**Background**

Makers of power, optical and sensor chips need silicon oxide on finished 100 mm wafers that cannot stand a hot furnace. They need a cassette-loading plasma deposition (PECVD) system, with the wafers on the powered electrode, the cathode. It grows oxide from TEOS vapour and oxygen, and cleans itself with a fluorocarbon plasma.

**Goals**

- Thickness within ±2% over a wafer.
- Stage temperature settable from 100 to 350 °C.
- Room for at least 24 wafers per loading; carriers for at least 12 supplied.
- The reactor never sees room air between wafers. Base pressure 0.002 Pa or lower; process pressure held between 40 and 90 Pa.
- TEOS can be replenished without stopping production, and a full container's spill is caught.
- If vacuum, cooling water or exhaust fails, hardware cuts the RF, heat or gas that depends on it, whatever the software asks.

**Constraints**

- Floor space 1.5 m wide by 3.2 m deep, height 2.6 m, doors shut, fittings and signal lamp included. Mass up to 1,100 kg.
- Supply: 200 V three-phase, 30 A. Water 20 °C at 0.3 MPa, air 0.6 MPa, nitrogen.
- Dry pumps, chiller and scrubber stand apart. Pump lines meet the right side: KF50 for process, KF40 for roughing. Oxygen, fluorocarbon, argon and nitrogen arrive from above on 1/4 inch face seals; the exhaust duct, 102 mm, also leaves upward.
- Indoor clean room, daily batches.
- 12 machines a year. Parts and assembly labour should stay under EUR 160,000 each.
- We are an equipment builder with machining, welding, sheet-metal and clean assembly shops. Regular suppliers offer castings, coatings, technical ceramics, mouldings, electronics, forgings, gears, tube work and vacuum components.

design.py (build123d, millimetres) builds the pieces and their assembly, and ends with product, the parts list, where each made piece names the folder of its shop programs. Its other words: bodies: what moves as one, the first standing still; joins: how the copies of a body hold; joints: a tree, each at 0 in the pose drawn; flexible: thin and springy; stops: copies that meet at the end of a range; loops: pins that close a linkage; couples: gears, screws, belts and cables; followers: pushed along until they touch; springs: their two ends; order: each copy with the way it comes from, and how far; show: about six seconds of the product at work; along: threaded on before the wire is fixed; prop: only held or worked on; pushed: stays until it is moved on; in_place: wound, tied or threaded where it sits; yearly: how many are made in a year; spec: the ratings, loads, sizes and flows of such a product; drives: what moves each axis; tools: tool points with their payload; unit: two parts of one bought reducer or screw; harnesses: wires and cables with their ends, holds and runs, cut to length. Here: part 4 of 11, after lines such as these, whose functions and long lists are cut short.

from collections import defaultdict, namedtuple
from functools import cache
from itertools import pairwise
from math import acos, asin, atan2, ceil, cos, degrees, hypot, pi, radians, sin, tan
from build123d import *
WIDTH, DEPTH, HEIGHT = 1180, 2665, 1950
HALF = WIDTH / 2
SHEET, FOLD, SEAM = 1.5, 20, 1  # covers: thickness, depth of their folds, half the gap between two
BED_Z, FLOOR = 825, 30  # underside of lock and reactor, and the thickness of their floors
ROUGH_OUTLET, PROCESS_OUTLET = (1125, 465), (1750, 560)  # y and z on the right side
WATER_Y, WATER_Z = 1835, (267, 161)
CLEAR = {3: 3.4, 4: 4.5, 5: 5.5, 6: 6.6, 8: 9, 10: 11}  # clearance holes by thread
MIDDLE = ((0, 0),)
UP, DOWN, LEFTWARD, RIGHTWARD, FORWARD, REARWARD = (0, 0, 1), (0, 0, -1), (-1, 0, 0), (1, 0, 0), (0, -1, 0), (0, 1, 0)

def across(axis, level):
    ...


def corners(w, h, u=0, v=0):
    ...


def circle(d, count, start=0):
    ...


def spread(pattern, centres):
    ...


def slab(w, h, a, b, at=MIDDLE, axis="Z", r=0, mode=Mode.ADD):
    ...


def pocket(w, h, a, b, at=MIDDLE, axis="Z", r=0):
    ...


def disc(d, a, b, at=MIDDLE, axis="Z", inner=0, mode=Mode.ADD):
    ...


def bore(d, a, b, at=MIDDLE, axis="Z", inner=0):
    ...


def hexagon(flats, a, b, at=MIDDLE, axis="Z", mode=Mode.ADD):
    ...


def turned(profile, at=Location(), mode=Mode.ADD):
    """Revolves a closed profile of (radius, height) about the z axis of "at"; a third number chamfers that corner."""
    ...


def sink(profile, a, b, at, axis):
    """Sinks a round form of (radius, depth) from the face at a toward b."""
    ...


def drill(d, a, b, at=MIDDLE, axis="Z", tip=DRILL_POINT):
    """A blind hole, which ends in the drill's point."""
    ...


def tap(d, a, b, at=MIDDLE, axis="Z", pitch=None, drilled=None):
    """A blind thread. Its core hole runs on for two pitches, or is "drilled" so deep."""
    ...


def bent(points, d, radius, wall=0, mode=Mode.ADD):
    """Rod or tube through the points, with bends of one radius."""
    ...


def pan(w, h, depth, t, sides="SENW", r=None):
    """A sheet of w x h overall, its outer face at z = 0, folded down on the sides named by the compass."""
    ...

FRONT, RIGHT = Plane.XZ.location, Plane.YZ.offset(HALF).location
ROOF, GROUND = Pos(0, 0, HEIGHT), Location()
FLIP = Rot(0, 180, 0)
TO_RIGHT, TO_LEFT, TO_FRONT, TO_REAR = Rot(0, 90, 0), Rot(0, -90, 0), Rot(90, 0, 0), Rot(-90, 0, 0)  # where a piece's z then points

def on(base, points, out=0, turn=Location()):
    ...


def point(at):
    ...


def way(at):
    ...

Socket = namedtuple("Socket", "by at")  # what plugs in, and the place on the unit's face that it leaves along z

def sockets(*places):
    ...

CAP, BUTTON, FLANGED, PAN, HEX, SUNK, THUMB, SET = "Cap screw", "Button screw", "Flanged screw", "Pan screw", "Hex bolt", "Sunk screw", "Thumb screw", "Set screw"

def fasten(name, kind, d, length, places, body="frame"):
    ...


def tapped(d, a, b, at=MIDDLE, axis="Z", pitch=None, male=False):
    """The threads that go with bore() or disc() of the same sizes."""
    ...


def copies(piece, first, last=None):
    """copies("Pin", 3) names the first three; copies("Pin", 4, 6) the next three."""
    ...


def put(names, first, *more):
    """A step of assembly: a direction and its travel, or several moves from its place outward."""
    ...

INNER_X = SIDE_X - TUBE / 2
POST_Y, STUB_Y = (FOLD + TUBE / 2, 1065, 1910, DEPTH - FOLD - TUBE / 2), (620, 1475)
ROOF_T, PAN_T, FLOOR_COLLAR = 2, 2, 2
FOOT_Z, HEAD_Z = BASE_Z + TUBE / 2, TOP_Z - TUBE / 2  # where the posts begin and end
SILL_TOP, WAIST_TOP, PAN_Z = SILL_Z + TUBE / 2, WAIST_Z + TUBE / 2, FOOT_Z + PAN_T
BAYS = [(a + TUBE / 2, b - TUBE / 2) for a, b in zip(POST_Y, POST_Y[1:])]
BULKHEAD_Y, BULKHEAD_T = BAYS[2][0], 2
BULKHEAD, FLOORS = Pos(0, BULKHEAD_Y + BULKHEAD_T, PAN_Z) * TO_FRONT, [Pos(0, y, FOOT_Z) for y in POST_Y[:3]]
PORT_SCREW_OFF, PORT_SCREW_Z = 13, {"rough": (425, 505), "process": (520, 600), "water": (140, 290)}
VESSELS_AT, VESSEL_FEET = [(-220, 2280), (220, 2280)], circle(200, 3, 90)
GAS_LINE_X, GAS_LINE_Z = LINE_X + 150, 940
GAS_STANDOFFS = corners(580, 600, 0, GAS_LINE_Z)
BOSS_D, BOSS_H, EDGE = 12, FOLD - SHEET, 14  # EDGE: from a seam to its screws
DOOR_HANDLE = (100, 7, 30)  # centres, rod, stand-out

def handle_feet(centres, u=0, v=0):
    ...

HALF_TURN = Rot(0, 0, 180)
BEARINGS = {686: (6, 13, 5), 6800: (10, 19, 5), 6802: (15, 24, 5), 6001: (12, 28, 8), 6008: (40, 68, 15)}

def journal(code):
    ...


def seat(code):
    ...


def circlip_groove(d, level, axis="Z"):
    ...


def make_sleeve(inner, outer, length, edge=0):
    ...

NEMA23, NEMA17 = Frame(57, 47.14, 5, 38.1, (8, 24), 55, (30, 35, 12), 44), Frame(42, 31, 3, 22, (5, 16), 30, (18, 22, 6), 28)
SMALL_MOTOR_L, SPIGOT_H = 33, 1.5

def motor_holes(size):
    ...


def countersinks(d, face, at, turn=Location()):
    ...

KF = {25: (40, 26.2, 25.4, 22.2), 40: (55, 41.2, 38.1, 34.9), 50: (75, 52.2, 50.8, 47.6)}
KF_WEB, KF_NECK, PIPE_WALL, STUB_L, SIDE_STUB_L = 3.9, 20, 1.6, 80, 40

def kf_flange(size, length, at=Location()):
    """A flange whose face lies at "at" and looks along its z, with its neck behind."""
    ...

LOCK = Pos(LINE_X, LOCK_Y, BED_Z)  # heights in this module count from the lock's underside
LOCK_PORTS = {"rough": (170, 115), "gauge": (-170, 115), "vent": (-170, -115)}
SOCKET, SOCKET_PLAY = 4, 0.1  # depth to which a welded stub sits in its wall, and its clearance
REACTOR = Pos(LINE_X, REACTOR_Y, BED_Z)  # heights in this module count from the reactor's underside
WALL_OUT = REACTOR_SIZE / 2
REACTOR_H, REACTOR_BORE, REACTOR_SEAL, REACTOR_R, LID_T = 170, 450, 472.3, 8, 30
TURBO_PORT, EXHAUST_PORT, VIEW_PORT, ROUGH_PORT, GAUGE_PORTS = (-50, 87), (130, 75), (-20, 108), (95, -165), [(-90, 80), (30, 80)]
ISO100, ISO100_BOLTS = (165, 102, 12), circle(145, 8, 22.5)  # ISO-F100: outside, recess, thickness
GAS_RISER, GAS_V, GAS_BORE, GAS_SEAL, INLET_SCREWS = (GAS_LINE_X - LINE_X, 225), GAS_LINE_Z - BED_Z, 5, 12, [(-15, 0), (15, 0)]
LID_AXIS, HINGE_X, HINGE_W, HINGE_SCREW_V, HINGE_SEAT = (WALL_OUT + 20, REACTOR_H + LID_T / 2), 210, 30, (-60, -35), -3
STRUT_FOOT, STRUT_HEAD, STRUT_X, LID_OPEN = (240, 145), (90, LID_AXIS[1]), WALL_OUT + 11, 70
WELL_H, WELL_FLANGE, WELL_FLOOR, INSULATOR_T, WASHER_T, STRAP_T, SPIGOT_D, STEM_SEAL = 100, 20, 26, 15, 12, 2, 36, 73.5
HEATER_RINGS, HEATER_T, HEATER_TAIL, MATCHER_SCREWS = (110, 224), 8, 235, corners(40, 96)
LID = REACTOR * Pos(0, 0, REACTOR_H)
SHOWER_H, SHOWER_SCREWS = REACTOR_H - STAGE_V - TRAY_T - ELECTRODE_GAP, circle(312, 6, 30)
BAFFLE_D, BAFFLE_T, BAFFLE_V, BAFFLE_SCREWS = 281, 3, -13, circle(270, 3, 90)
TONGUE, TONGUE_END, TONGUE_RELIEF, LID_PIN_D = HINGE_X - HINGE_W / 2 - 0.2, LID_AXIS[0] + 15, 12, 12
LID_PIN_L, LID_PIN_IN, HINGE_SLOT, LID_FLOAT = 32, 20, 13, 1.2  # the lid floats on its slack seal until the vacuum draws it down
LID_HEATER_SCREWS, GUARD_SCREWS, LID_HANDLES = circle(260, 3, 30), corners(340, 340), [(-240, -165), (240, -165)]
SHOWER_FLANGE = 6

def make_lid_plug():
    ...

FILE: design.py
@cache
def make_lid_hinge():
    holes = [(0, v) for v in HINGE_SCREW_V]
    with BuildPart() as hinge:
        with BuildSketch(across("X", 0)) as outline:
            Polygon((-20, -75), (15, -75), (15, 0), (-15, 0), (-20, -18), align=None)
            Circle(15)
            with Locations(Rot(0, 0, 90 - LID_OPEN)):  # the horn that stops the open lid
                Polygon((5, -25), (28, -10), (28, 45), (LID_T / 2, 45), (LID_T / 2, 15), (0, 15), (0, 0), align=None)
            fillet([outline.vertices().sort_by_distance(p)[0] for p in ((15, -20), (-15, 0))], 10)
            fillet(outline.vertices().sort_by_distance((9, 19))[0], 4.5)
        extrude(amount=HINGE_W / 2, both=True)
        for side in (-1, 1):  # a blind slot keeps the pin in the hot lid; with one in each face, the hinge serves either side
            with BuildSketch(across("X", side * HINGE_W / 2)):
                SlotCenterPoint((0, LID_FLOAT / 2), (0, LID_FLOAT), LID_PIN_D + 0.2)
            extrude(amount=-side * HINGE_SLOT, mode=Mode.SUBTRACT)
        bore(CLEAR[8], -20, 15, holes, "Y")
        bore(20, HINGE_SEAT, 15, holes, "Y")
    return hinge.part


def strut_length(angle):
    arm = LID_AXIS[0] - STRUT_HEAD[0]
    return hypot(LID_AXIS[0] - arm * cos(radians(angle)) - STRUT_FOOT[0], LID_AXIS[1] + arm * sin(radians(angle)) - STRUT_FOOT[1])


STRUT_L, STRUT_STROKE = strut_length(0), round(strut_length(LID_OPEN) - strut_length(0)) + 5
STRUT_LEAN = degrees(atan2(STRUT_FOOT[0] - STRUT_HEAD[0], STRUT_HEAD[1] - STRUT_FOOT[1]))
STRUTS = {name: REACTOR * Pos(side * STRUT_X, *STRUT_FOOT) * Rot(STRUT_LEAN, 0, 0) for name, side in (("left", -1), ("right", 1))}


@cache
def make_strut_tube():
    with BuildPart() as tube:
        disc(18, 14, 42 + STRUT_STROKE)
        slab(16, 26, -4, 4, [(0, 5)], "X", r=7)
        bore(8.1, -4, 4, axis="X")
        bore(15, 20, 32 + STRUT_STROKE)
        bore(8.1, 20, STRUT_L)
    return tube.part


@cache
def make_strut_rod():
    with BuildPart() as rod:
        disc(14.9, 24, 32)
        disc(7.9, 32, STRUT_L - 12)
        slab(16, 26, -4, 4, [(0, STRUT_L - 5)], "X", r=7)
        bore(8.1, -4, 4, [(0, STRUT_L)], "X")
    return rod.part


@cache
def make_strut_stud():
    with BuildPart() as stud:
        turned([(0, -12), (3, -12), (3, 0), (6, 0), (6, 6.9), (4, 6.9), (4, 15.1), (6, 15.1), (6, 18), (0, 18)])
        hexagon(4, 15, 18, mode=Mode.SUBTRACT)
    return stud.part


GAS_SPRING = "gas spring 8/18, 550 N, with eyes and studs"  # the pair lifts 70 of the shut lid's 82 N m, and holds the open one's 28 with 49
fasten("showerhead", CAP, 5, 16, on(LID, SHOWER_SCREWS, -SHOWER_FLANGE, FLIP), "lid")
fasten("baffle", CAP, 4, 10, on(LID, BAFFLE_SCREWS, BAFFLE_V + BAFFLE_T), "lid")
fasten("lid heater", CAP, 5, 16, on(LID, LID_HEATER_SCREWS, LID_T + 6), "lid")
fasten("lid guard", CAP, 5, 30, on(LID, GUARD_SCREWS, LID_T + FOLD), "lid")
fasten("lid handles", CAP, 4, 25, on(LID, spread(handle_feet(DOOR_HANDLE[0]), LID_HANDLES), LID_T - 10, FLIP), "lid")
fasten("lid hinges", HEX, 8, 30, [REACTOR * Pos(x, LID_AXIS[0] + HINGE_SEAT, LID_AXIS[1] + v) * TO_REAR for x in (-HINGE_X, HINGE_X) for v in HINGE_SCREW_V])

# ---------------------------------------------------------------- Matcher: jack, shunt (load) capacitor, then series (tune) capacitor, coil and strap to the stem
MATCHER = REACTOR * Pos(0, 0, -WELL_H)
MATCHER_BOX, MATCHER_AT, MATCHER_T = (300, 260, 170), (50, 20), 2
MATCHER_END, MATCHER_BACK = MATCHER_AT[0] + MATCHER_BOX[0] / 2, MATCHER_AT[1] + MATCHER_BOX[1] / 2
CAPACITOR_Y, CAPACITOR_V, CAPACITOR_L, MOUNT_T, CAPACITOR_HOLES = {"load": -55, "tune": 85}, -118, 110, 15, [(0, -24), (0, 24)]
CAPACITOR_FOOT = NEMA17.spacer + MATCHER_T + MOUNT_T  # from the motor's face
# The tune capacitor's shaft stands at 2.2 kV peak. A PEEK shaft keeps it 12 or more from earthed metal, through air or along a face.
CAPACITOR_STUB, STUB_D, INSULATING_SHAFT, INSULATING_HUB = 10, 6, (12, 29), 16
STUB_SOCKET = (5.8, 5.96)  # drilled, reamed: the hub is warmed and pressed on, and holds 1.4 Nm against the motor's 0.3
TUNERS = {name: MATCHER * Pos(MATCHER_END + NEMA17.spacer, y, CAPACITOR_V) * TO_LEFT for name, y in CAPACITOR_Y.items()}
BUS_X = MATCHER_END - MATCHER_T - MOUNT_T - CAPACITOR_L - STRAP_T / 2
JACK, JACK_HOLES = MATCHER * Pos(BUS_X, MATCHER_BACK, CAPACITOR_V) * TO_REAR, corners(18.2, 18.2)
N_THREAD, N_PITCH = 15.88, 1.058
COIL_R, COIL_PITCH, COIL_TURNS, COIL_WIRE, COIL_TAIL, TERMINAL_IN = 25, 12, 5, 6, 45, 8
COIL_START = (MATCHER_END - MATCHER_T - MOUNT_T - TERMINAL_IN, CAPACITOR_Y["tune"], CAPACITOR_V + 20 + COIL_TAIL)
COIL_END = (COIL_START[0] - COIL_TURNS * COIL_PITCH, COIL_START[1])
HEATER_FILTER, HEATER_FILTER_HOLES = MATCHER * Pos(MATCHER_END - MATCHER_BOX[0] + MATCHER_T, 0, -100) * TO_RIGHT, [(0, -35), (0, 35)]
FILTER_PORTS = [(-14, 0), (14, 0)]  # element; thermocouples and bias
FILTER_DEPTH, FILTER_PINS = 55, [(u, v) for u in (-6, 0, 6) for v in (-4, 4)]
FILTER_SOCKETS = [Socket(by, at) for by, at in zip(("M12 power 3", "M12 8"), on(GROUND, FILTER_PORTS, 0, FLIP))]
MATCHER_LID_X, MATCHER_LID_UP = (-100, 100), 10
MATCHER_COVER, MATCHER_FAN_AT, FAN_HOLES = MATCHER * Pos(*MATCHER_AT, -MATCHER_BOX[2] - 2 * MATCHER_T) * FLIP, (-80, 45), corners(105, 105)
MATCHER_FAN = MATCHER_COVER * Pos(*MATCHER_FAN_AT) * FLIP * HALF_TURN  # it blows on the coil, which loses up to 45 W


@cache
def make_matcher_case():
    w, d, h = MATCHER_BOX
    stem = [(-MATCHER_AT[0], -MATCHER_AT[1])]
    shafts, jack = [(y - MATCHER_AT[1], CAPACITOR_V) for y in CAPACITOR_Y.values()], [(BUS_X - MATCHER_AT[0], CAPACITOR_V)]
    with BuildPart() as case:
        pan(w, d, h, MATCHER_T)
        bore(86, -MATCHER_T, 0, stem)
        bore(CLEAR[4], -MATCHER_T, 0, spread(MATCHER_SCREWS, stem))
        bore(NEMA17.spigot + 0.2, 0, w, shafts, "X")
        bore(CLEAR[3], 0, w, spread(motor_holes(NEMA17), shafts), "X")
        bore(CLEAR[4], -w, 0, [(v - MATCHER_AT[1], -100) for u, v in HEATER_FILTER_HOLES], "X")
        bore(20, -w, 0, [(-MATCHER_AT[1], -100 - u) for u, v in FILTER_PORTS], "X")
        bore(16, 0, d, jack, "Y")
        bore(3, 0, d, spread(JACK_HOLES, jack), "Y")
        bore(3, -d, d, [(x, MATCHER_LID_UP - h) for x in MATCHER_LID_X], "Y")
        pocket(4, 60, -d, 0, [(12 * k, -80) for k in range(-8, 9)], "Y", r=1.9)
    return case.part


def fan_grille(at, t):
    pocket(90, 6, -t, 0, spread([(0, 9 * k) for k in range(-5, 6)], [at]), r=2.9)
    bore(CLEAR[4], -t, 0, spread(FAN_HOLES, [at]))


@cache
def make_matcher_cover():
    w, d, h = MATCHER_BOX
    with BuildPart() as cover:
        pan(w, d + 2 * MATCHER_T, 24, MATCHER_T, "SN")
        bore(CLEAR[3], -d, d, [(x, -MATCHER_LID_UP - 2 * MATCHER_T) for x in MATCHER_LID_X], "Y")
        fan_grille(MATCHER_FAN_AT, MATCHER_T)
    return cover.part


@cache
def make_capacitor_mount():
    with BuildPart() as mount:
        disc(64, 0, MOUNT_T, inner=14)
        tap(3, 0, 8, motor_holes(NEMA17))
        bore(CLEAR[4], 0, MOUNT_T, CAPACITOR_HOLES)
        bore(8, 0, MOUNT_T - 4, CAPACITOR_HOLES)
    return mount.part


@cache
def make_load_mount():
    return make_capacitor_mount()


@cache
def make_tune_mount():
    return make_capacitor_mount()


@cache
def make_capacitor():
    with BuildPart() as capacitor:
        turned([(0, 0), (30, 0), (30, 16), (26, 18), (26, CAPACITOR_L - 18), (30, CAPACITOR_L - 16), (30, CAPACITOR_L), (0, CAPACITOR_L)])
        bore(6.1, 0, 30)
        bore(4, 0, 8, CAPACITOR_HOLES)
        bore(6, CAPACITOR_L - 12, CAPACITOR_L)
        bore(COIL_WIRE + 0.1, 20, 30, [(0, TERMINAL_IN)], "X")
    return capacitor.part


@cache
def make_capacitor_shaft():
    with BuildPart() as shaft:
        turned([(0, -CAPACITOR_STUB), (STUB_D / 2, -CAPACITOR_STUB, 0.5), (STUB_D / 2, 30), (0, 30)])
    return shaft.part


@cache
def make_insulating_shaft():
    """Its hub ends 1 short of the capacitor."""
    (d, length), r = INSULATING_SHAFT, NEMA17.coupling[2] / 2
    with BuildPart() as shaft:
        turned([(0, 0), (r, 0, 0.5), (r, length - INSULATING_HUB), (d / 2, length - INSULATING_HUB), (d / 2, length, 0.5), (0, length)])
        drill(STUB_SOCKET[0], length, length - CAPACITOR_STUB - 1)
        bore(STUB_SOCKET[1], length - CAPACITOR_STUB, length)
    return shaft.part


@cache
def make_input_strap():
    start, end = CAPACITOR_Y["load"] - 15, MATCHER_BACK - 20
    with BuildPart() as strap:
        slab(30, end - start, 0, STRAP_T, [(0, (start + end) / 2)], r=4)
        bore(CLEAR[6], 0, STRAP_T, [(0, y) for y in CAPACITOR_Y.values()])
        pocket(3.1, 16, 0, STRAP_T, [(0, end)])
    return strap.part


@cache
def make_output_strap():
    length = hypot(*COIL_END)
    with BuildPart() as strap:
        disc(60, 0, STRAP_T)
        slab(length + 12, 30, 0, STRAP_T, [(length / 2 + 6, 0)], r=4)
        bore(SPIGOT_D + 0.4, 0, STRAP_T)
        bore(COIL_WIRE + 0.1, 0, STRAP_T, [(length, 0)])
    return strap.part


@cache
def make_matching_coil():
    with BuildPart() as coil:
        with BuildLine(mode=Mode.PRIVATE):
            turns = Helix(COIL_PITCH, COIL_TURNS * COIL_PITCH, COIL_R)
        with BuildSketch(Plane(turns @ 0, z_dir=turns % 0)):
            Circle(COIL_WIRE / 2)
        sweep(path=turns, is_frenet=True)
        for end, heading in zip(coil.faces().filter_by(GeomType.PLANE).sort_by(Axis.Z), (FORWARD, REARWARD)):
            extrude(end, COIL_TAIL, dir=heading)
    return coil.part


@cache
def make_rf_jack():
    with BuildPart() as jack:  # N jack, 5/8-24
        slab(25.4, 25.4, 0, 2, r=2)
        disc(N_THREAD, 2, 18)
        bore(8.1, 9, 18)
        disc(3, 9, 14)
        slab(3, 3, -28, 0, r=0.4)
        bore(CLEAR[3], 0, 2, JACK_HOLES)
    return jack.part


N_PLUG_L = 48


@cache
def make_rf_plug():
    with BuildPart() as plug:
        turned([(0, N_PLUG_L), (7.5, N_PLUG_L), (7.5, 27), (10, 26), (10, 9), (N_THREAD / 2, 9), (N_THREAD / 2, 18), (0, 18)])
    return plug.part


@cache
def make_heater_filter():
    with BuildPart() as unit:
        slab(70, 90, 0, FILTER_DEPTH, r=3)
        pocket(4, 4, FILTER_DEPTH - 3, FILTER_DEPTH, FILTER_PINS)
        sockets(*FILTER_SOCKETS)
        bore(4, 0, 8, HEATER_FILTER_HOLES)
    return unit.part


CAPACITOR = "variable vacuum capacitor 150 to 1500 pF, 4 kV, ten turns"  # with 0.9 uH, they match the stage's 500 pF and 1.2 ohm or more

fasten("matcher", BUTTON, 4, 8, on(MATCHER, MATCHER_SCREWS, -MATCHER_T, FLIP))
fasten("matcher cover", PAN, 3, 6, [MATCHER * Pos(MATCHER_AT[0] + x, MATCHER_AT[1], MATCHER_LID_UP - MATCHER_BOX[2]) * turn * Pos(0, 0, MATCHER_BOX[1] / 2 + MATCHER_T)
                                       for x in MATCHER_LID_X for turn in (TO_FRONT, TO_REAR)])
fasten("matcher fan", PAN, 4, 10, on(MATCHER_FAN, FAN_HOLES[::3], MATCHER_T))
fasten("capacitors", CAP, 4, 10, [p for at in TUNERS.values() for p in on(at, CAPACITOR_HOLES, CAPACITOR_FOOT - 4, FLIP)])
fasten("input strap", CAP, 6, 12, [at * Pos(0, 0, CAPACITOR_FOOT + CAPACITOR_L + STRAP_T) for at in TUNERS.values()])
fasten("tuner motors", CAP, 3, 70, [p for at in TUNERS.values() for p in on(at, motor_holes(NEMA17), -SMALL_MOTOR_L, FLIP)])
fasten("jack", PAN, 3, 6, on(JACK, JACK_HOLES, 2))
fasten("heater filter", BUTTON, 4, 8, on(HEATER_FILTER, HEATER_FILTER_HOLES, -MATCHER_T, FLIP))


# ================================================================ Vacuum lines; but for the two outlets
# Process: reactor, shut-off valve, throttle, KF50 outlet. High vacuum: reactor, ISO100 valve, turbo, foreline valve, KF40 outlet. Lock and reactor rough into the KF40 line.
VALVE_ARM = {25: 50, 50: 70, 100: 108}  # angle valves: from the axis to each face
OUTLET_X, THROTTLE_L, THROTTLE_SIDE, TURBO_ARM, MANIFOLD_END, PORT_PLATE_T = 620, 100, 70, 95, -172, 3
FRAME_FACE = RIGHT * Pos(0, 0, -FOLD)


def valve_on(face, size, outlet):
    """An angle valve whose inlet is clamped to a face."""
    return Plane((face * Pos(0, 0, KF_WEB + VALVE_ARM[size])).position, x_dir=outlet, z_dir=-face.z_axis.direction).location


def outlet_of(valve, size):
    return valve * Pos(VALVE_ARM[size], 0) * TO_RIGHT


def mating(face):
    """The flange that is clamped to a face."""
    return face * Pos(0, 0, KF_WEB) * FLIP


STUBS = on(LOCK, LOCK_PORTS.values(), -STUB_L, FLIP) + on(REACTOR, [ROUGH_PORT], -STUB_L, FLIP) + [REACTOR * Pos(x, WALL_OUT + STUB_L, v) * TO_REAR for x, v in GAUGE_PORTS]
EXHAUST_STUB, TURBO_FACE = REACTOR * Pos(WALL_OUT + SIDE_STUB_L, *EXHAUST_PORT) * TO_RIGHT, REACTOR * Pos(WALL_OUT, *TURBO_PORT) * TO_RIGHT
PROCESS_VALVE, TURBO_VALVE = valve_on(EXHAUST_STUB, 50, DOWN), valve_on(TURBO_FACE, 100, DOWN)
THROTTLE = Pos(mating(outlet_of(PROCESS_VALVE, 50)).position) * Pos(0, 0, -THROTTLE_L / 2)
THROTTLE_FOOT, THROTTLE_MOTOR = THROTTLE * Pos(0, 0, -THROTTLE_L / 2) * FLIP, THROTTLE * Pos(THROTTLE_SIDE / 2 + NEMA17.spacer, 0) * TO_LEFT
TURBO = Pos(mating(outlet_of(TURBO_VALVE, 100)).position)
RISER_Z = BED_Z - STUB_L - KF_WEB - VALVE_ARM[25]
FORELINE = Pos(TURBO_ARM, 0, RISER_Z - TURBO.position.Z) * TO_RIGHT
ROUGH_VALVES = [valve_on(STUBS[0], 25, REARWARD), valve_on(STUBS[3], 25, FORWARD), valve_on(TURBO * FORELINE, 25, FORWARD)]
RISER_FLANGES = [mating(outlet_of(valve, 25)) for valve in ROUGH_VALVES]
ROUGH_FACE, PROCESS_FACE = Pos(OUTLET_X, *ROUGH_OUTLET) * TO_RIGHT, Pos(OUTLET_X, *PROCESS_OUTLET) * TO_RIGHT


def clamped(face, screw_side):
    """The middle of a KF joint; its x points to the clamp's screw."""
    return Plane((face * Pos(0, 0, KF_WEB / 2)).position, x_dir=screw_side, z_dir=face.z_axis.direction).location


KF_JOINTS = {
    25: [*(clamped(at, LEFTWARD) for at in STUBS[:4]), *(clamped(at, UP) for at in STUBS[4:]), clamped(TURBO * FORELINE, DOWN),
         *(clamped(outlet_of(valve, 25), DOWN) for valve in ROUGH_VALVES)],
    40: [clamped(ROUGH_FACE, FORWARD)],
    50: [clamped(EXHAUST_STUB, UP), clamped(outlet_of(PROCESS_VALVE, 50), RIGHTWARD), clamped(THROTTLE_FOOT, RIGHTWARD), clamped(PROCESS_FACE, UP)],
}


@cache
def make_kf_stub(size, length):
    with BuildPart() as stub:
        kf_flange(size, length)
    return stub.part


@cache
def make_kf25_stub():
    return make_kf_stub(25, STUB_L + SOCKET)


@cache
def make_kf50_stub():
    return make_kf_stub(50, SIDE_STUB_L + SOCKET)


@cache
def make_kf25_flange():
    return make_kf_stub(25, KF_NECK)


@cache
def make_kf40_flange():
    return make_kf_stub(40, KF_NECK)


@cache
def make_kf50_flange():
    return make_kf_stub(50, KF_NECK)


@cache
def make_kf_blank(size):
    """Caps a pump port until the site's line is fitted."""
    with BuildPart() as blank:
        kf_flange(size, 16)
        disc(KF[size][3], -16, -2.5)
    return blank.part


@cache
def make_kf_ring(size):
    lip, half = KF[size][1] / 2 - 0.1, KF_WEB / 2
    with BuildPart() as ring:
        Torus(lip + 3.3, 2.5)
        disc(2 * lip + 6, -half, half, inner=2 * lip - 2)
        disc(2 * lip, -half - 2, half + 2, inner=2 * lip - 2)
    return ring.part


@cache
def make_kf_jaw(size, side):
    """One jaw of a hinged clamp, on that side of y = 0. The upper one carries the wing nut."""
    outside, neck, slope = KF[size][0] / 2, KF[size][2] / 2 + 2, tan(radians(15))
    root, mouth = KF_WEB / 2 + 3 - 2 * slope, KF_WEB / 2 + 3 + (outside - neck) * slope
    with BuildPart() as jaw:
        turned([(neck, mouth), (outside + 2, root), (outside + 2, -root), (neck, -mouth), (neck, -10), (outside + 6, -8), (outside + 6, 8), (neck, 10)])
        slab(14, 20, -6, 6, [(-outside - 10, 0), (outside + 10, 0)], r=3)
        split(bisect_by=Plane.XZ, keep=Keep.BOTTOM if side > 0 else Keep.TOP)
        if side > 0:
            disc(9, 10, outside, [(outside + 11, 0)], "Y")
            slab(4, 28, outside, outside + 12, [(outside + 11, 0)], "Y", r=1.5)
    return jaw.part


def pilot_port(size):
    """On the end of an angle valve's actuator."""
    return Socket("fitting", Pos(0, 0, -190 if size == 100 else -KF[size][0] / 2 - VALVE_ARM[size] - 11) * FLIP)


@cache
def make_angle_valve(size):
    """Inlet along z, outlet along x, actuator below; drawn open."""
    arm, body = VALVE_ARM[size], KF[size][0] + 2
    with BuildPart() as valve:
        slab(body, body, -body / 2, body / 2, r=5)
        disc(body - 2, -body / 2 - arm - 10, -body / 2)
        kf_flange(size, arm - body / 2, Pos(0, 0, arm))
        kf_flange(size, arm - body / 2, Pos(arm, 0) * TO_RIGHT)
        bore(KF[size][3], 4 - body / 2, body / 2)
        bore(KF[size][3] - 1, 0, body / 2, axis="X")
        sockets(pilot_port(size))
    return valve.part


@cache
def make_turbo_valve():
    arm, (outside, recess, t) = VALVE_ARM[100], ISO100
    with BuildPart() as valve:
        disc(114, -65, arm)
        disc(100, -190, -65)
        disc(108, 0, arm, axis="X")
        for axis in "ZX":
            disc(outside, arm - t, arm, axis=axis)
            bore(CLEAR[8], arm - t, arm, ISO100_BOLTS, axis)
        bore(recess, -56, arm)
        bore(recess - 2, 0, arm, axis="X")
        bore(recess, arm - 4.5, arm, axis="X")
        sockets(pilot_port(100))
    return valve.part


@cache
def make_iso100_ring():
    with BuildPart() as ring:
        disc(ISO100[1] + 24, -KF_WEB / 2, KF_WEB / 2)
        disc(ISO100[1] - 0.3, -KF_WEB / 2 - 2, KF_WEB / 2 + 2)
        bore(ISO100[1] - 3, -KF_WEB - 2, KF_WEB + 2)
    return ring.part


PUMP_SOCKET, PUMP_WATER = Socket("M17 8", Pos(0, -85, -170) * TO_FRONT), [Socket("fitting", Pos(x, 75, -170) * TO_REAR) for x in (-12, 12)]


@cache
def make_turbo_pump():
    outside, recess, t = ISO100
    with BuildPart() as pump:
        turned([(0, -205), (58, -205), (65, -195), (65, -85), (61, -80), (61, -t), (outside / 2, -t), (outside / 2, 0), (0, 0)])
        kf_flange(25, TURBO_ARM - 60, FORELINE)
        slab(50, 30, -190, -150, [(0, -70), (0, 60)], r=3)  # terminal box and cooling block
        sockets(PUMP_SOCKET, *PUMP_WATER)
        bore(recess, -30, 0)
        bore(recess, -125, -30, inner=recess - 16)
        bore(KF[25][3], 45, 70, [(0, FORELINE.position.Z)], "X")
        bore(8, -t, 0, ISO100_BOLTS)
    return pump.part


Head = namedtuple("Head", "d length socket")
PIRANI, VENT_VALVE = (Head(d, length, Socket(by, Pos(0, 0, -24 - length) * FLIP)) for d, length, by in ((42, 70, "M12 4"), (36, 65, "M8 4")))
MANOMETER, ION_GAUGE = (Head(d, length, Socket("M12 8", Pos(0, d / 2, -45) * TO_REAR)) for d, length in ((76, 95), (62, 85)))
VENT_INLET = Socket("fitting", Pos(0, -VENT_VALVE.d / 2, -50) * TO_FRONT)


@cache
def make_kf25_head(d, length, *ports):
    """A gauge or small valve on a KF25 flange."""
    with BuildPart() as head:
        disc(d, -24 - length, -24)
        chamfer(head.edges().filter_by(GeomType.CIRCLE), 2)
        kf_flange(25, 24)
        sockets(*ports)
    return head.part


VANE_SHAFT_D, VANE_T, VANE_SCREWS, SHAFT_SEAL_X, THROTTLE_D = 8, 2, [(-12, 0), (12, 0)], 26, 85
VANE_CLIP_X = THROTTLE_SIDE / 2 - SPIGOT_H
VANE_BEARING_X = VANE_CLIP_X - BEARINGS[686][2]
SEAL_LEAD_L, SEAL_LEAD_ANGLE = 1.2, 20  # the cone that leads the shaft's O-ring into its bore, as ISO 3601-2


@cache
def make_throttle_body():
    half, r = THROTTLE_SIDE / 2, VANE_SHAFT_D / 2
    with BuildPart() as body:
        disc(THROTTLE_D, -22, 22, inner=KF[50][3])
        pocket(20, THROTTLE_D, -22, 22, [(half + 10, 0)])  # the flat for the motor
        for turn in Location(), FLIP:
            kf_flange(50, THROTTLE_L / 2 - 22, turn * Pos(0, 0, THROTTLE_L / 2))
        drill(VANE_SHAFT_D, half, 2 - half, axis="X")
        bore(seat(686), VANE_BEARING_X, half, axis="X")
        sink([(r + SEAL_LEAD_L * tan(radians(SEAL_LEAD_ANGLE)), 0), (r, SEAL_LEAD_L), (0, SEAL_LEAD_L)], VANE_BEARING_X, 0, MIDDLE, "X")
        bore(NEMA17.spigot, VANE_CLIP_X, half, axis="X")
        tap(3, half, half - 8, motor_holes(NEMA17), "X")
    return body.part


@cache
def make_throttle_shaft():
    half, r = THROTTLE_SIDE / 2, (VANE_SHAFT_D - 0.05) / 2
    end = half + NEMA17.spacer / 2 - 2
    with BuildPart() as shaft:
        turned([(0, 4 - half), (r, 4 - half, 0.5), (r, VANE_BEARING_X), (journal(686) / 2, VANE_BEARING_X), (journal(686) / 2, end, 0.5), (0, end)], TO_RIGHT)
        circlip_groove(6, VANE_CLIP_X, "X")
        bore(VANE_SHAFT_D, SHAFT_SEAL_X - 1, SHAFT_SEAL_X + 1, axis="X", inner=5.6)
        pocket(KF[50][3], VANE_SHAFT_D, -VANE_T / 2, VANE_SHAFT_D)
        bore(3, -VANE_SHAFT_D, 0, VANE_SCREWS)
    return shaft.part


@cache
def make_throttle_vane():
    with BuildPart() as vane:
        disc(KF[50][3] - 0.5, -VANE_T / 2, VANE_T / 2)
        bore(CLEAR[3], -VANE_T, VANE_T, VANE_SCREWS)
    return vane.part


# A bellows in each riser and in the process pipe takes up 2 of misfit each way. Its tie rods are locked once the clamps are shut, and carry the vacuum's pull.
Bellows = namedtuple("Bellows", "length lugs folds")  # lugs: where the two plates for the rods begin
PIPE_BELLOWS, LUG_T = {25: Bellows(120, (18, 104), 16), 50: Bellows(150, (12, 104), 16)}, 4
PIPE_START = (mating(THROTTLE_FOOT) * Pos(0, 0, -KF_NECK)).position
PIPE_ROUTE = [p - PIPE_START for p in (PIPE_START, Vector(PIPE_START.X, PIPE_START.Y, PROCESS_OUTLET[1]), Vector(360, *PROCESS_OUTLET), Vector(OUTLET_X - KF_NECK - PIPE_BELLOWS[50].length, *PROCESS_OUTLET))]
PIPE_BEND, RISER_BEND, RISER_FOOT, CAP_T = 125, 50, 13, 2
RISER_H = RISER_Z - ROUGH_OUTLET[1]
RISER_ROUTES = [[(0, 0, RISER_FOOT + PIPE_BELLOWS[25].length), (0, 0, RISER_H), (0, abs(at.position.Y - ROUGH_OUTLET[0]) - KF_NECK, RISER_H)] for at in RISER_FLANGES]


@cache
def make_process_pipe():
    with BuildPart() as pipe:
        bent(PIPE_ROUTE, KF[50][2], PIPE_BEND, PIPE_WALL)
    return pipe.part


@cache
def make_pipe_bellows(size):
    (length, (first, last), folds), (tube, clear) = PIPE_BELLOWS[size], KF[size][2:]
    rods, pitch = circle(tube + 26, 3, 30), (last - first - LUG_T) / (folds + 1)
    with BuildPart() as bellows:
        disc(tube, 0, length)
        for k in range(1, folds + 1):
            disc(tube + 11, first + LUG_T + (k - 0.25) * pitch, first + LUG_T + (k + 0.25) * pitch)
        for level in first, last:
            disc(tube + 16, level, level + LUG_T)
            disc(14, level, level + LUG_T, rods)
            hexagon(8, level - 4, level + LUG_T + 4, rods)
        disc(5, first - 6, last + LUG_T + 6, rods)
        bore(clear, 0, length)
    return bellows.part


@cache
def make_roughing_manifold():
    with BuildPart() as pipe:
        disc(KF[40][2], 0, OUTLET_X - KF_NECK - MANIFOLD_END, axis="X", inner=KF[40][3])
        bore(KF[25][2], 0, KF[40][2], [(at.position.X - MANIFOLD_END, 0) for at in RISER_FLANGES])
    return pipe.part


@cache
def make_manifold_cap():
    with BuildPart() as cap:
        disc(KF[40][2], 0, CAP_T)
    return cap.part


@cache
def make_riser(k):
    with BuildPart() as pipe:
        bent(RISER_ROUTES[k], KF[25][2], RISER_BEND, PIPE_WALL)
    return pipe.part


@cache
def make_roughing_riser():
    return make_riser(0)


@cache
def make_foreline_riser():
    return make_riser(2)


@cache
def make_port_plate(w, h, u, hole, screws):
    """It holds an outlet to the post beside it."""
    with BuildPart() as plate:
        slab(w, h, 0, PORT_PLATE_T, [(u, 0)], r=3)
        bore(hole + 0.2, 0, PORT_PLATE_T)
        bore(CLEAR[5], 0, PORT_PLATE_T, screws)
    return plate.part


ROUGH_PLATE_SCREWS = tuple((POST_Y[1] + PORT_SCREW_OFF - ROUGH_OUTLET[0], z - ROUGH_OUTLET[1]) for z in PORT_SCREW_Z["rough"])
PROCESS_PLATE_SCREWS = tuple((POST_Y[2] - PORT_SCREW_OFF - PROCESS_OUTLET[0], z - PROCESS_OUTLET[1]) for z in PORT_SCREW_Z["process"])


@cache
def make_roughing_port_plate():
    return make_port_plate(132, 140, 10, KF[40][2], ROUGH_PLATE_SCREWS)


@cache
def make_process_port_plate():
    return make_port_plate(226, 160, 43, KF[50][2], PROCESS_PLATE_SCREWS)


SMALL_MOTORS, SMALL_STEPPER = [*TUNERS.values(), THROTTLE_MOTOR], "NEMA 17 stepper motor with encoder and index, 24 V 1.5 A, 0.3 N m"
fasten("turbo valve", HEX, 8, 30, on(TURBO_FACE, ISO100_BOLTS, KF_WEB + ISO100[2]))
fasten("turbo", HEX, 8, 30, on(TURBO, ISO100_BOLTS, KF_WEB + ISO100[2]))
fasten("vane", PAN, 3, 6, on(THROTTLE, VANE_SCREWS, VANE_T / 2), "throttle")
fasten("throttle motor", CAP, 3, 70, on(THROTTLE_MOTOR, motor_holes(NEMA17), -SMALL_MOTOR_L, FLIP))
fasten("port plates", PAN, 5, 10, on(FRAME_FACE, spread(ROUGH_PLATE_SCREWS, [ROUGH_OUTLET]) + spread(PROCESS_PLATE_SCREWS, [PROCESS_OUTLET]), PORT_PLATE_T))
KF_PAIRS = {
    25: [*zip(copies("KF25 stub", 6), ["Roughing valve-1", "Pirani gauge-1", "Vent valve-1", "Roughing valve-2", "Manometer-1", "Ion gauge-1"]),
         ("Turbo pump-1", "Roughing valve-3"), *zip(copies("Roughing valve", 3), copies("KF25 flange", 3))],
    40: [("KF40 flange-1", "KF40 blank-1")],
    50: [("KF50 stub-1", "Process valve-1"), ("Process valve-1", "Throttle body-1"), ("Throttle body-1", "KF50 flange-1"), ("KF50 flange-2", "KF50 blank-1")],
}


def clamps_shut(size, *numbers, travel=60, moves=()):
    """Steps that close each clamp's two jaws from their sides; "moves" lead further out from there."""
    # The jaws are hinged together and swing shut round the flanges
    return [put(f"KF{size} {jaw}-{k}", *((tuple(travel * v for v in out), *moves) if moves else (out, travel)))
            for k in numbers for jaw, turn in (("clamp", TO_REAR), ("clamp jaw", TO_FRONT)) for out in [way(KF_JOINTS[size][k - 1] * turn)]]


# ================================================================ Gas cabinet
# Four gases come down from the roof, and the vapour of two TEOS vessels comes up, each through valve, flow controller and valve into one header.
GAS_PLATE, GAS_AXIS, GAS_TUBE, GAS_TUBE_WALL, GAS_TUBE_BORE = (620, 640, 6), 12.7, 6.35, 0.9, 4.6
# Each flow controller stands on a laminate carrier, which unscrews from the service side and keeps the heated parts off the plate.
CARRIER, CARRIER_T, CARRIER_RECESS, CARRIER_HOLES = (66, 86), 5, 2.4, [(-27.5, 25), (27.5, -25)]
GAS_Y = BULKHEAD_Y + BULKHEAD_T + BOSS_H + GAS_PLATE[2] + CARRIER_T
GAS = Plane((0, GAS_Y, GAS_LINE_Z), x_dir=LEFTWARD, z_dir=REARWARD).location
GAS_FACE = GAS * Pos(0, 0, -CARRIER_T)
GAS_U, TEOS_U, OUTLET_U = (-150, -50, 50, 150), [-x for x, y in VESSELS_AT], -GAS_LINE_X
STICKS = on(GAS, [(u, 0) for u in GAS_U]) + on(GAS, [(u, 0) for u in TEOS_U], 0, HALF_TURN)
HEADER, HEADER_SCREWS = (500, 25, 25), [(-185, 0), (185, 0)]
SEAL_THREAD, SEAL_PITCH, SEAL_DEPTH = 14.29, 1.411, 12.7  # face seal 1/4: 9/16-18
MFC_L, MFC_FEET = 124, [(-9, -34.5), (9, 34.5)]
VALVE_STUB, VALVE_BEAD = 39, 25
MFC_BODY, MFC_H, GAS_VALVE_H = (28, 82), 125, 75
MFC_SOCKET = Socket("D-sub 9", Pos(0, 0, MFC_H) * Rot(0, 0, 90))
HUB, HUB_AT, HUB_FEET = (286, 50, 26), (0, -150), [(-135, 0), (135, 0)]  # it shares bus and supply among flow controllers, level probes and the jackets' controller
HUB_PORTS = [Socket("M12 5", Pos(28 * k, 0, HUB[2])) for k in range(-4, 5)]
ZONE_BOX, ZONE_BOX_AT, ZONE_BOX_FEET = (140, 70, 45), (-85, -255), [(-78, 0), (78, 0)]  # the jackets' controller
ZONE_PORTS = [[Socket(by, Pos(u, v, ZONE_BOX[2])) for by, v in (("M12 power 3", -16), ("M12 4", 16))] for u in (48, -48, 16)]  # element, thermocouple
ZONE_INLETS = {"mains": Socket("M12 power 3", Pos(-48, -ZONE_BOX[1] / 2, 22) * TO_FRONT), "bus": Socket("M12 5", Pos(-16, 16, ZONE_BOX[2]))}
HUB_INLETS = [Socket("M12 4", Pos(u, -HUB[1] / 2, HUB[2] / 2) * TO_FRONT) for u in (70, 100)]
NEAR_VALVE_V = HEADER[1] / 2 - SOCKET + VALVE_STUB
MFC_V = NEAR_VALVE_V + VALVE_BEAD + MFC_L / 2
FAR_VALVE_V = 2 * MFC_V - NEAR_VALVE_V
STICK_L = FAR_VALVE_V + VALVE_STUB
GAS_VALVES = [at * place for place in (Pos(0, NEAR_VALVE_V), Pos(0, FAR_VALVE_V) * HALF_TURN) for at in STICKS]
CARRIER_SCREWS = spread(CARRIER_HOLES, [(u, MFC_V) for u in GAS_U] + [(u, -MFC_V) for u in TEOS_U])
GAS_PLATE_THREADS = CARRIER_SCREWS + spread(HUB_FEET, [HUB_AT]) + spread(ZONE_BOX_FEET, [ZONE_BOX_AT])
GAS_INLETS, INLET_STUB = [(-u, GAS_Y + GAS_AXIS) for u in GAS_U], 30
INLET_BLOCK, INLET_BLOCK_T = REACTOR * Pos(GAS_RISER[0], WALL_OUT, GAS_V) * TO_REAR, 12
DELIVERY_L = GAS_Y - INLET_BLOCK.position.Y - INLET_BLOCK_T + 2 * SOCKET


def male_face_seal(at):
    """Its tip lies at "at" and looks along its z."""
    turned([(0, -15.7), (SEAL_THREAD / 2, -15.7), (SEAL_THREAD / 2, -4.8), (6.1, -4.8), (6.1, -0.4), (4.5, -0.4), (4.1, 0), (3.75, 0), (3.35, -0.4), (0, -0.4)], at)


def seal_thread(a, b, male, at=MIDDLE, axis="Z"):
    return tapped(SEAL_THREAD, a, b, at, axis, SEAL_PITCH, male)


@cache
def make_gas_plate():
    with BuildPart() as plate:
        slab(*GAS_PLATE[:2], -GAS_PLATE[2], 0, r=6)
        bore(CLEAR[5], -GAS_PLATE[2], 0, spread(GAS_STANDOFFS, [(0, -GAS_LINE_Z)]))
        bore(CLEAR[4], -GAS_PLATE[2], 0, HEADER_SCREWS)
        countersinks(4, -GAS_PLATE[2], HEADER_SCREWS, FLIP)
        bore(4, -GAS_PLATE[2], 0, GAS_PLATE_THREADS)
        bore(LINE_HEATER_D + 4, -GAS_PLATE[2], 0, [(OUTLET_U, 0)])
    return plate.part


@cache
def make_controller_carrier():
    with BuildPart() as carrier:
        slab(*CARRIER, 0, CARRIER_T, r=4)
        bore(CLEAR[4], 0, CARRIER_T, MFC_FEET + CARRIER_HOLES)
        bore(8, 0, CARRIER_RECESS, MFC_FEET)
    return carrier.part


@cache
def make_header_spacer():
    return make_sleeve(CLEAR[4], 12, CARRIER_T)


@cache
def make_gas_header():
    length, w, h = HEADER
    with BuildPart() as header:
        slab(length, w, 0, h)
        drill(GAS_BORE, length / 2, 20 - length / 2, [(0, GAS_AXIS)], "X")
        for places, side in (GAS_U, 1), (TEOS_U, -1):
            bore(GAS_TUBE_BORE, *sorted((0, side * w)), [(u, GAS_AXIS) for u in places], "Y")
            bore(GAS_TUBE, *sorted((side * (w / 2 - SOCKET), side * w)), [(u, GAS_AXIS) for u in places], "Y")
        bore(GAS_TUBE_BORE, 0, GAS_AXIS, [(OUTLET_U, 0)])
        bore(GAS_TUBE, 0, SOCKET, [(OUTLET_U, 0)])
        tap(4, 0, 6, HEADER_SCREWS)
    return header.part


@cache
def make_header_plug():
    return make_lid_plug()


STICK_AXIS = [(0, GAS_AXIS)]


@cache
def make_gas_valve():
    with BuildPart() as valve:
        slab(28, 28, 0, 26, r=2)
        disc(34, 26, GAS_VALVE_H)
        disc(GAS_TUBE, -VALVE_STUB, VALVE_BEAD, STICK_AXIS, "Y")
        hexagon(19.05, VALVE_BEAD + SEAL_DEPTH - 20.6, VALVE_BEAD + SEAL_DEPTH, STICK_AXIS, "Y")
        bore(SEAL_THREAD, VALVE_BEAD, VALVE_BEAD + SEAL_DEPTH, STICK_AXIS, "Y")
        bore(GAS_TUBE_BORE, -VALVE_STUB, VALVE_BEAD, STICK_AXIS, "Y")
        bore(4, GAS_VALVE_H - 6, GAS_VALVE_H)  # push-in air port
    return valve.part


@cache
def make_flow_controller():
    with BuildPart() as unit:
        slab(*MFC_BODY, 0, MFC_H, r=2)
        hexagon(16, 15.7 - MFC_L / 2, MFC_L / 2 - 15.7, STICK_AXIS, "Y")
        for turn in TO_FRONT, TO_REAR:
            male_face_seal(Pos(0, 0, GAS_AXIS) * turn * Pos(0, 0, MFC_L / 2))
        sockets(MFC_SOCKET)
        bore(GAS_TUBE_BORE, -MFC_L, MFC_L, STICK_AXIS, "Y")
        bore(4, 0, 6, MFC_FEET)
    return unit.part


MFC_THREADS = tapped(4, 0, 6, MFC_FEET) + [t for side in (-1, 1) for t in seal_thread(side * (MFC_L / 2 - 15.7), side * (MFC_L / 2 - 4.8), True, STICK_AXIS, "Y")]


@cache
def make_supply_tube():
    return make_sleeve(GAS_TUBE - 2 * GAS_TUBE_WALL, GAS_TUBE, HEIGHT - ROOF_T - INLET_STUB - GAS_LINE_Z - STICK_L)


@cache
def make_delivery_tube():
    return make_sleeve(GAS_TUBE - 2 * GAS_TUBE_WALL, GAS_TUBE, DELIVERY_L)


INLET_TIP = 32


@cache
def make_gas_inlet():
    with BuildPart() as fitting:
        disc(GAS_TUBE, -INLET_STUB, 0)
        hexagon(19, -7, 0)
        disc(SEAL_THREAD, 0, INLET_TIP - 15.7)
        male_face_seal(Pos(0, 0, INLET_TIP))
        bore(GAS_TUBE_BORE, -INLET_STUB, INLET_TIP)
    return fitting.part


@cache
def make_inlet_block():
    with BuildPart() as block:
        slab(42, 24, 0, INLET_BLOCK_T, r=6)
        bore(GAS_TUBE_BORE, 0, INLET_BLOCK_T)
        bore(GAS_TUBE, INLET_BLOCK_T - SOCKET, INLET_BLOCK_T)
        bore(CLEAR[4], 0, INLET_BLOCK_T, INLET_SCREWS)
    return block.part


@cache
def make_gas_hub():
    with BuildPart() as unit:
        slab(*HUB[:2], 0, HUB[2], r=5)
        sockets(*HUB_PORTS, *HUB_INLETS)
        bore(CLEAR[4], 0, HUB[2], HUB_FEET)
        bore(8, CARRIER_T, HUB[2], HUB_FEET)
    return unit.part


@cache
def make_jacket_controller():
    with BuildPart() as unit:
        slab(ZONE_BOX[0] + 32, ZONE_BOX[1], 0, CARRIER_T, r=5)
        slab(*ZONE_BOX[:2], 0, ZONE_BOX[2], r=5)
        sockets(*ZONE_INLETS.values(), *(socket for zone in ZONE_PORTS for socket in zone))
        bore(CLEAR[4], 0, CARRIER_T, ZONE_BOX_FEET)
    return unit.part


LINE_HEATER, LINE_HEATER_D = INLET_BLOCK * Pos(0, 0, INLET_BLOCK_T), 22
LINE_SOCKETS = [Socket("lead", Pos(0, LINE_HEATER_D / 2, v) * TO_REAR) for v in (58, 93)]  # element, thermocouples


@cache
def make_line_heater():
    with BuildPart() as unit:
        disc(LINE_HEATER_D, 0, DELIVERY_L - 2 * SOCKET - CARRIER_T, inner=GAS_TUBE - 0.1)
        sockets(*LINE_SOCKETS)
    return unit.part


fasten("flow controllers", BUTTON, 4, 8, [p for at in STICKS for p in on(at * Pos(0, MFC_V), MFC_FEET, CARRIER_RECESS - CARRIER_T, FLIP)])
fasten("gas units", CAP, 4, 10, on(GAS, GAS_PLATE_THREADS))
fasten("gas header", SUNK, 4, 16, on(GAS_FACE, HEADER_SCREWS, -GAS_PLATE[2], FLIP))
fasten("gas plate", CAP, 5, 16, on(GAS_FACE, spread(GAS_STANDOFFS, [(0, -GAS_LINE_Z)])))
fasten("inlet block", CAP, 4, 25, on(INLET_BLOCK, INLET_SCREWS, INLET_BLOCK_T))

# ---------------------------------------------------------------- TEOS boilers, in heating mantles over a drip tray
VESSEL_D, VESSEL_WALL, VESSEL_H, VESSEL_END, MANTLE_FLOOR, HAND_VALVE_L, HAND_WHEEL_V, GLAND_L = 139.7, 3, 250, 8, 20, 80, 40, 30
VESSEL_PORTS, LEVEL_PORT, DRIP_TRAY = [(0, -40), (0, 40)], [(40, 0)], (760, 320, 30)
# The tray has no hole. A whole vessel's spill stands 15 deep in it, under the mantles, which are screwed to bosses that are stud welded to its floor.
TRAY_FOOT, CLEAT, CLEAT_HOLE = Pos(0, VESSELS_AT[0][1], PAN_Z), (50, 30, 22), [(0, -4)]
TRAY_CLEATS = [TRAY_FOOT * Rot(0, 0, turn) * Pos(-330, -(DRIP_TRAY[1] + CLEAT[1]) / 2) for turn in (0, 180)]
CLEAT_THREADS = [tuple(point(FLOORS[2].inverse() * at * Pos(*CLEAT_HOLE[0]))[:2]) for at in TRAY_CLEATS]
MANTLE_Z = PAN_Z + SHEET + BOSS_H
VESSEL_Z = MANTLE_Z + MANTLE_FLOOR
VESSEL_TOP = VESSEL_Z + VESSEL_H + 2 * VESSEL_END
VAPOUR_OUTLETS = on(GROUND, spread(VESSEL_PORTS[:1], VESSELS_AT), VESSEL_TOP + HAND_VALVE_L)
VAPOUR_RUN, VAPOUR_RISE = GAS_Y + GAS_AXIS - VAPOUR_OUTLETS[0].position.Y, GAS_LINE_Z - STICK_L - VESSEL_TOP - HAND_VALVE_L - GLAND_L
VAPOUR_ROUTE, VAPOUR_BEND = [(0, 0, 0), (0, 0, VAPOUR_RISE / 2), (0, VAPOUR_RUN, VAPOUR_RISE / 2), (0, VAPOUR_RUN, VAPOUR_RISE)], 20


@cache
def make_drip_tray():
    with BuildPart() as tray:  # its corners are welded shut
        pan(*DRIP_TRAY, SHEET)
    return tray.part


@cache
def make_tray_cleat():
    with BuildPart() as cleat:
        pan(*CLEAT, PAN_T, "N")
        bore(CLEAR[5], -PAN_T, 0, CLEAT_HOLE)
    return cleat.part


MANTLE_SOCKETS = [Socket(by, Pos(0, -88, v) * TO_FRONT) for by, v in (("M12 power 3", 100), ("M12 4", 220))]  # element, thermocouples
LEVEL_SOCKET = Socket("M12 5", Pos(0, -13, 32) * TO_FRONT)


@cache
def make_heating_mantle():
    with BuildPart() as mantle:
        turned([(0, 0), (110, 0), (110, 3), (88, 3), (88, 260), (VESSEL_D / 2 + 0.2, 260), (VESSEL_D / 2 + 0.2, MANTLE_FLOOR), (0, MANTLE_FLOOR)])
        bore(CLEAR[5], 0, 3, VESSEL_FEET)
        sockets(*MANTLE_SOCKETS)
    return mantle.part


@cache
def make_vessel_shell():
    return make_sleeve(VESSEL_D - 2 * VESSEL_WALL, VESSEL_D, VESSEL_H)


@cache
def make_vessel_bottom():
    with BuildPart() as bottom:
        disc(VESSEL_D, 0, VESSEL_END)
    return bottom.part


@cache
def make_vessel_head():
    with BuildPart() as head:
        disc(VESSEL_D, 0, VESSEL_END)
        bore(10, 0, VESSEL_END, VESSEL_PORTS + LEVEL_PORT)
    return head.part


@cache
def make_vessel_valve():
    with BuildPart() as valve:
        disc(10, -VESSEL_END, 25)
        slab(26, 26, 25, 55, r=2)
        hexagon(16, 55, HAND_VALVE_L - 15.7)
        male_face_seal(Pos(0, 0, HAND_VALVE_L))
        disc(18, -38, -13, [(0, HAND_WHEEL_V)], "X")
        disc(38, -52, -38, [(0, HAND_WHEEL_V)], "X")
        bore(GAS_TUBE_BORE, -VESSEL_END, HAND_VALVE_L)
    return valve.part


@cache
def make_level_sensor():
    with BuildPart() as sensor:
        disc(10, -VESSEL_H, 0)
        disc(26, 0, 45)
        sockets(LEVEL_SOCKET)
    return sensor.part


@cache
def make_seal_nut(blind):
    with BuildPart() as nut:
        hexagon(19.05, -SEAL_DEPTH, 20.6 - SEAL_DEPTH)
        bore(SEAL_THREAD, -SEAL_DEPTH, 0)
        if not blind:
            disc(GAS_TUBE, 0, GLAND_L)
            bore(GAS_TUBE_BORE, 0, GLAND_L)
    return nut.part


@cache
def make_vapour_tube():
    with BuildPart() as tube:
        bent(VAPOUR_ROUTE, GAS_TUBE, VAPOUR_BEND, GAS_TUBE_WALL)
    return tube.part


# At 85 C the vessels give 6 kPa of vapour, against 2 kPa in the header. Jackets keep the whole way to the reactor, with valves and header, 30 K hotter; each has a loop of its own.
VAPOUR_LINES, JACKET_WALL, JACKET_ROOM, JACKET_BACK = [at * Pos(0, 0, GLAND_L) for at in VAPOUR_OUTLETS], 8, 28.4, CARRIER_T - 0.5
JACKET_SOCKETS = [Socket("lead", Pos(0, y, (VAPOUR_RISE + LINE_HEATER_D) / 2)) for y in (-100, -60)]  # element, thermocouple
HEADER_JACKET_SOCKETS = [Socket("lead", Pos(u, -10, HEADER[2] + JACKET_WALL)) for u in (10, -10)]


@cache
def make_vapour_jacket():
    outside, foot, top = JACKET_ROOM + 2 * JACKET_WALL, -GLAND_L - HAND_VALVE_L, VAPOUR_RISE + STICK_L - HEADER[1] / 2 - JACKET_WALL
    base, (near, middle, far) = VAPOUR_RUN - GAS_AXIS, (VAPOUR_RISE + STICK_L - v for v in (NEAR_VALVE_V, MFC_V, FAR_VALVE_V))
    with BuildPart() as jacket:
        bent(VAPOUR_ROUTE, LINE_HEATER_D, VAPOUR_BEND, (LINE_HEATER_D - GAS_TUBE + 0.1) / 2)
        # A boot over the vessel's valve
        slab(outside, outside, foot + 2, 0, r=JACKET_WALL)
        pocket(JACKET_ROOM, JACKET_ROOM, foot, -JACKET_WALL, r=2)
        bore(GAS_TUBE + 0.4, foot, 0)
        bore(19, -outside, 0, [(0, foot + HAND_WHEEL_V)], "X")
        # A closed boot round both valves' bodies and the flow controller's base
        slab(outside, top - VAPOUR_RISE, base - JACKET_BACK, base + 26 + JACKET_WALL, [(0, (top + VAPOUR_RISE) / 2)], "Y")
        pocket(JACKET_ROOM, near - far + JACKET_ROOM, base - 0.2, base + 26.2, [(0, middle)], "Y")
        bore(34.4, base + 25, base + outside, [(0, near), (0, far)], "Y")
        pocket(JACKET_ROOM, 82.4, base, base + outside, [(0, middle)], "Y")
        pocket(outside, CARRIER[1] + 0.4, base - JACKET_BACK, base + 0.2, [(0, middle)], "Y")
        bore(GAS_TUBE + 0.4, VAPOUR_RISE, top, [(0, VAPOUR_RUN)])
        sockets(*JACKET_SOCKETS)
    return jacket.part


@cache
def make_header_jacket():
    length, w, h = HEADER
    with BuildPart() as jacket:
        slab(length + 2 * JACKET_WALL, w + 2 * JACKET_WALL, -JACKET_BACK, h + JACKET_WALL, r=4)
        pocket(length + 4, w - 0.1, 0, h)
        for places, side in (GAS_U, 1), (TEOS_U, -1):
            bore(GAS_TUBE + 0.4, *sorted((0, side * w)), [(u, GAS_AXIS) for u in places], "Y")
        bore(12.4, -JACKET_BACK, 0, [*HEADER_SCREWS, (OUTLET_U, 0)])
        sockets(*HEADER_JACKET_SOCKETS)
    return jacket.part


fasten("drip tray", PAN, 5, 10, [at * Pos(*CLEAT_HOLE[0], PAN_T) for at in TRAY_CLEATS])
fasten("mantles", PAN, 5, 10, on(GROUND, spread(VESSEL_FEET, VESSELS_AT), MANTLE_Z + 3))

# ================================================================ Water, air and nitrogen
UTILITY_FACE = RIGHT * Pos(0, 0, INNER_X + 5 + PORT_PLATE_T - HALF)
UTILITY_PLATE, UTILITY_VALVES, GLANDS_AT = (2310, BAYS[2][1], FOOT_Z, 320), [(2378, 235), (2378, 150)], [(2500, 245), (2500, 160)]
WATER_FACE = FRAME_FACE * Pos(WATER_Y, 0, PORT_PLATE_T)
BALL_VALVES = dict(zip(("water supply", "water return", "air", "nitrogen"), on(WATER_FACE, [(0, z) for z in WATER_Z]) + on(UTILITY_FACE, UTILITY_VALVES)))
PIPE_THREAD, PIPE_PITCH, PIPE_CORE = 16.66, 1.337, 15.3  # G3/8
BallValve = namedtuple("BallValve", "ball nuts")  # distances from the plate
WATER_VALVE, AIR_VALVE = BallValve(84, ((0, 10), (18, 30), (42, 56), (112, 126), (130, 142))), BallValve(46, ((0, 10), (70, 84), (88, 100)))
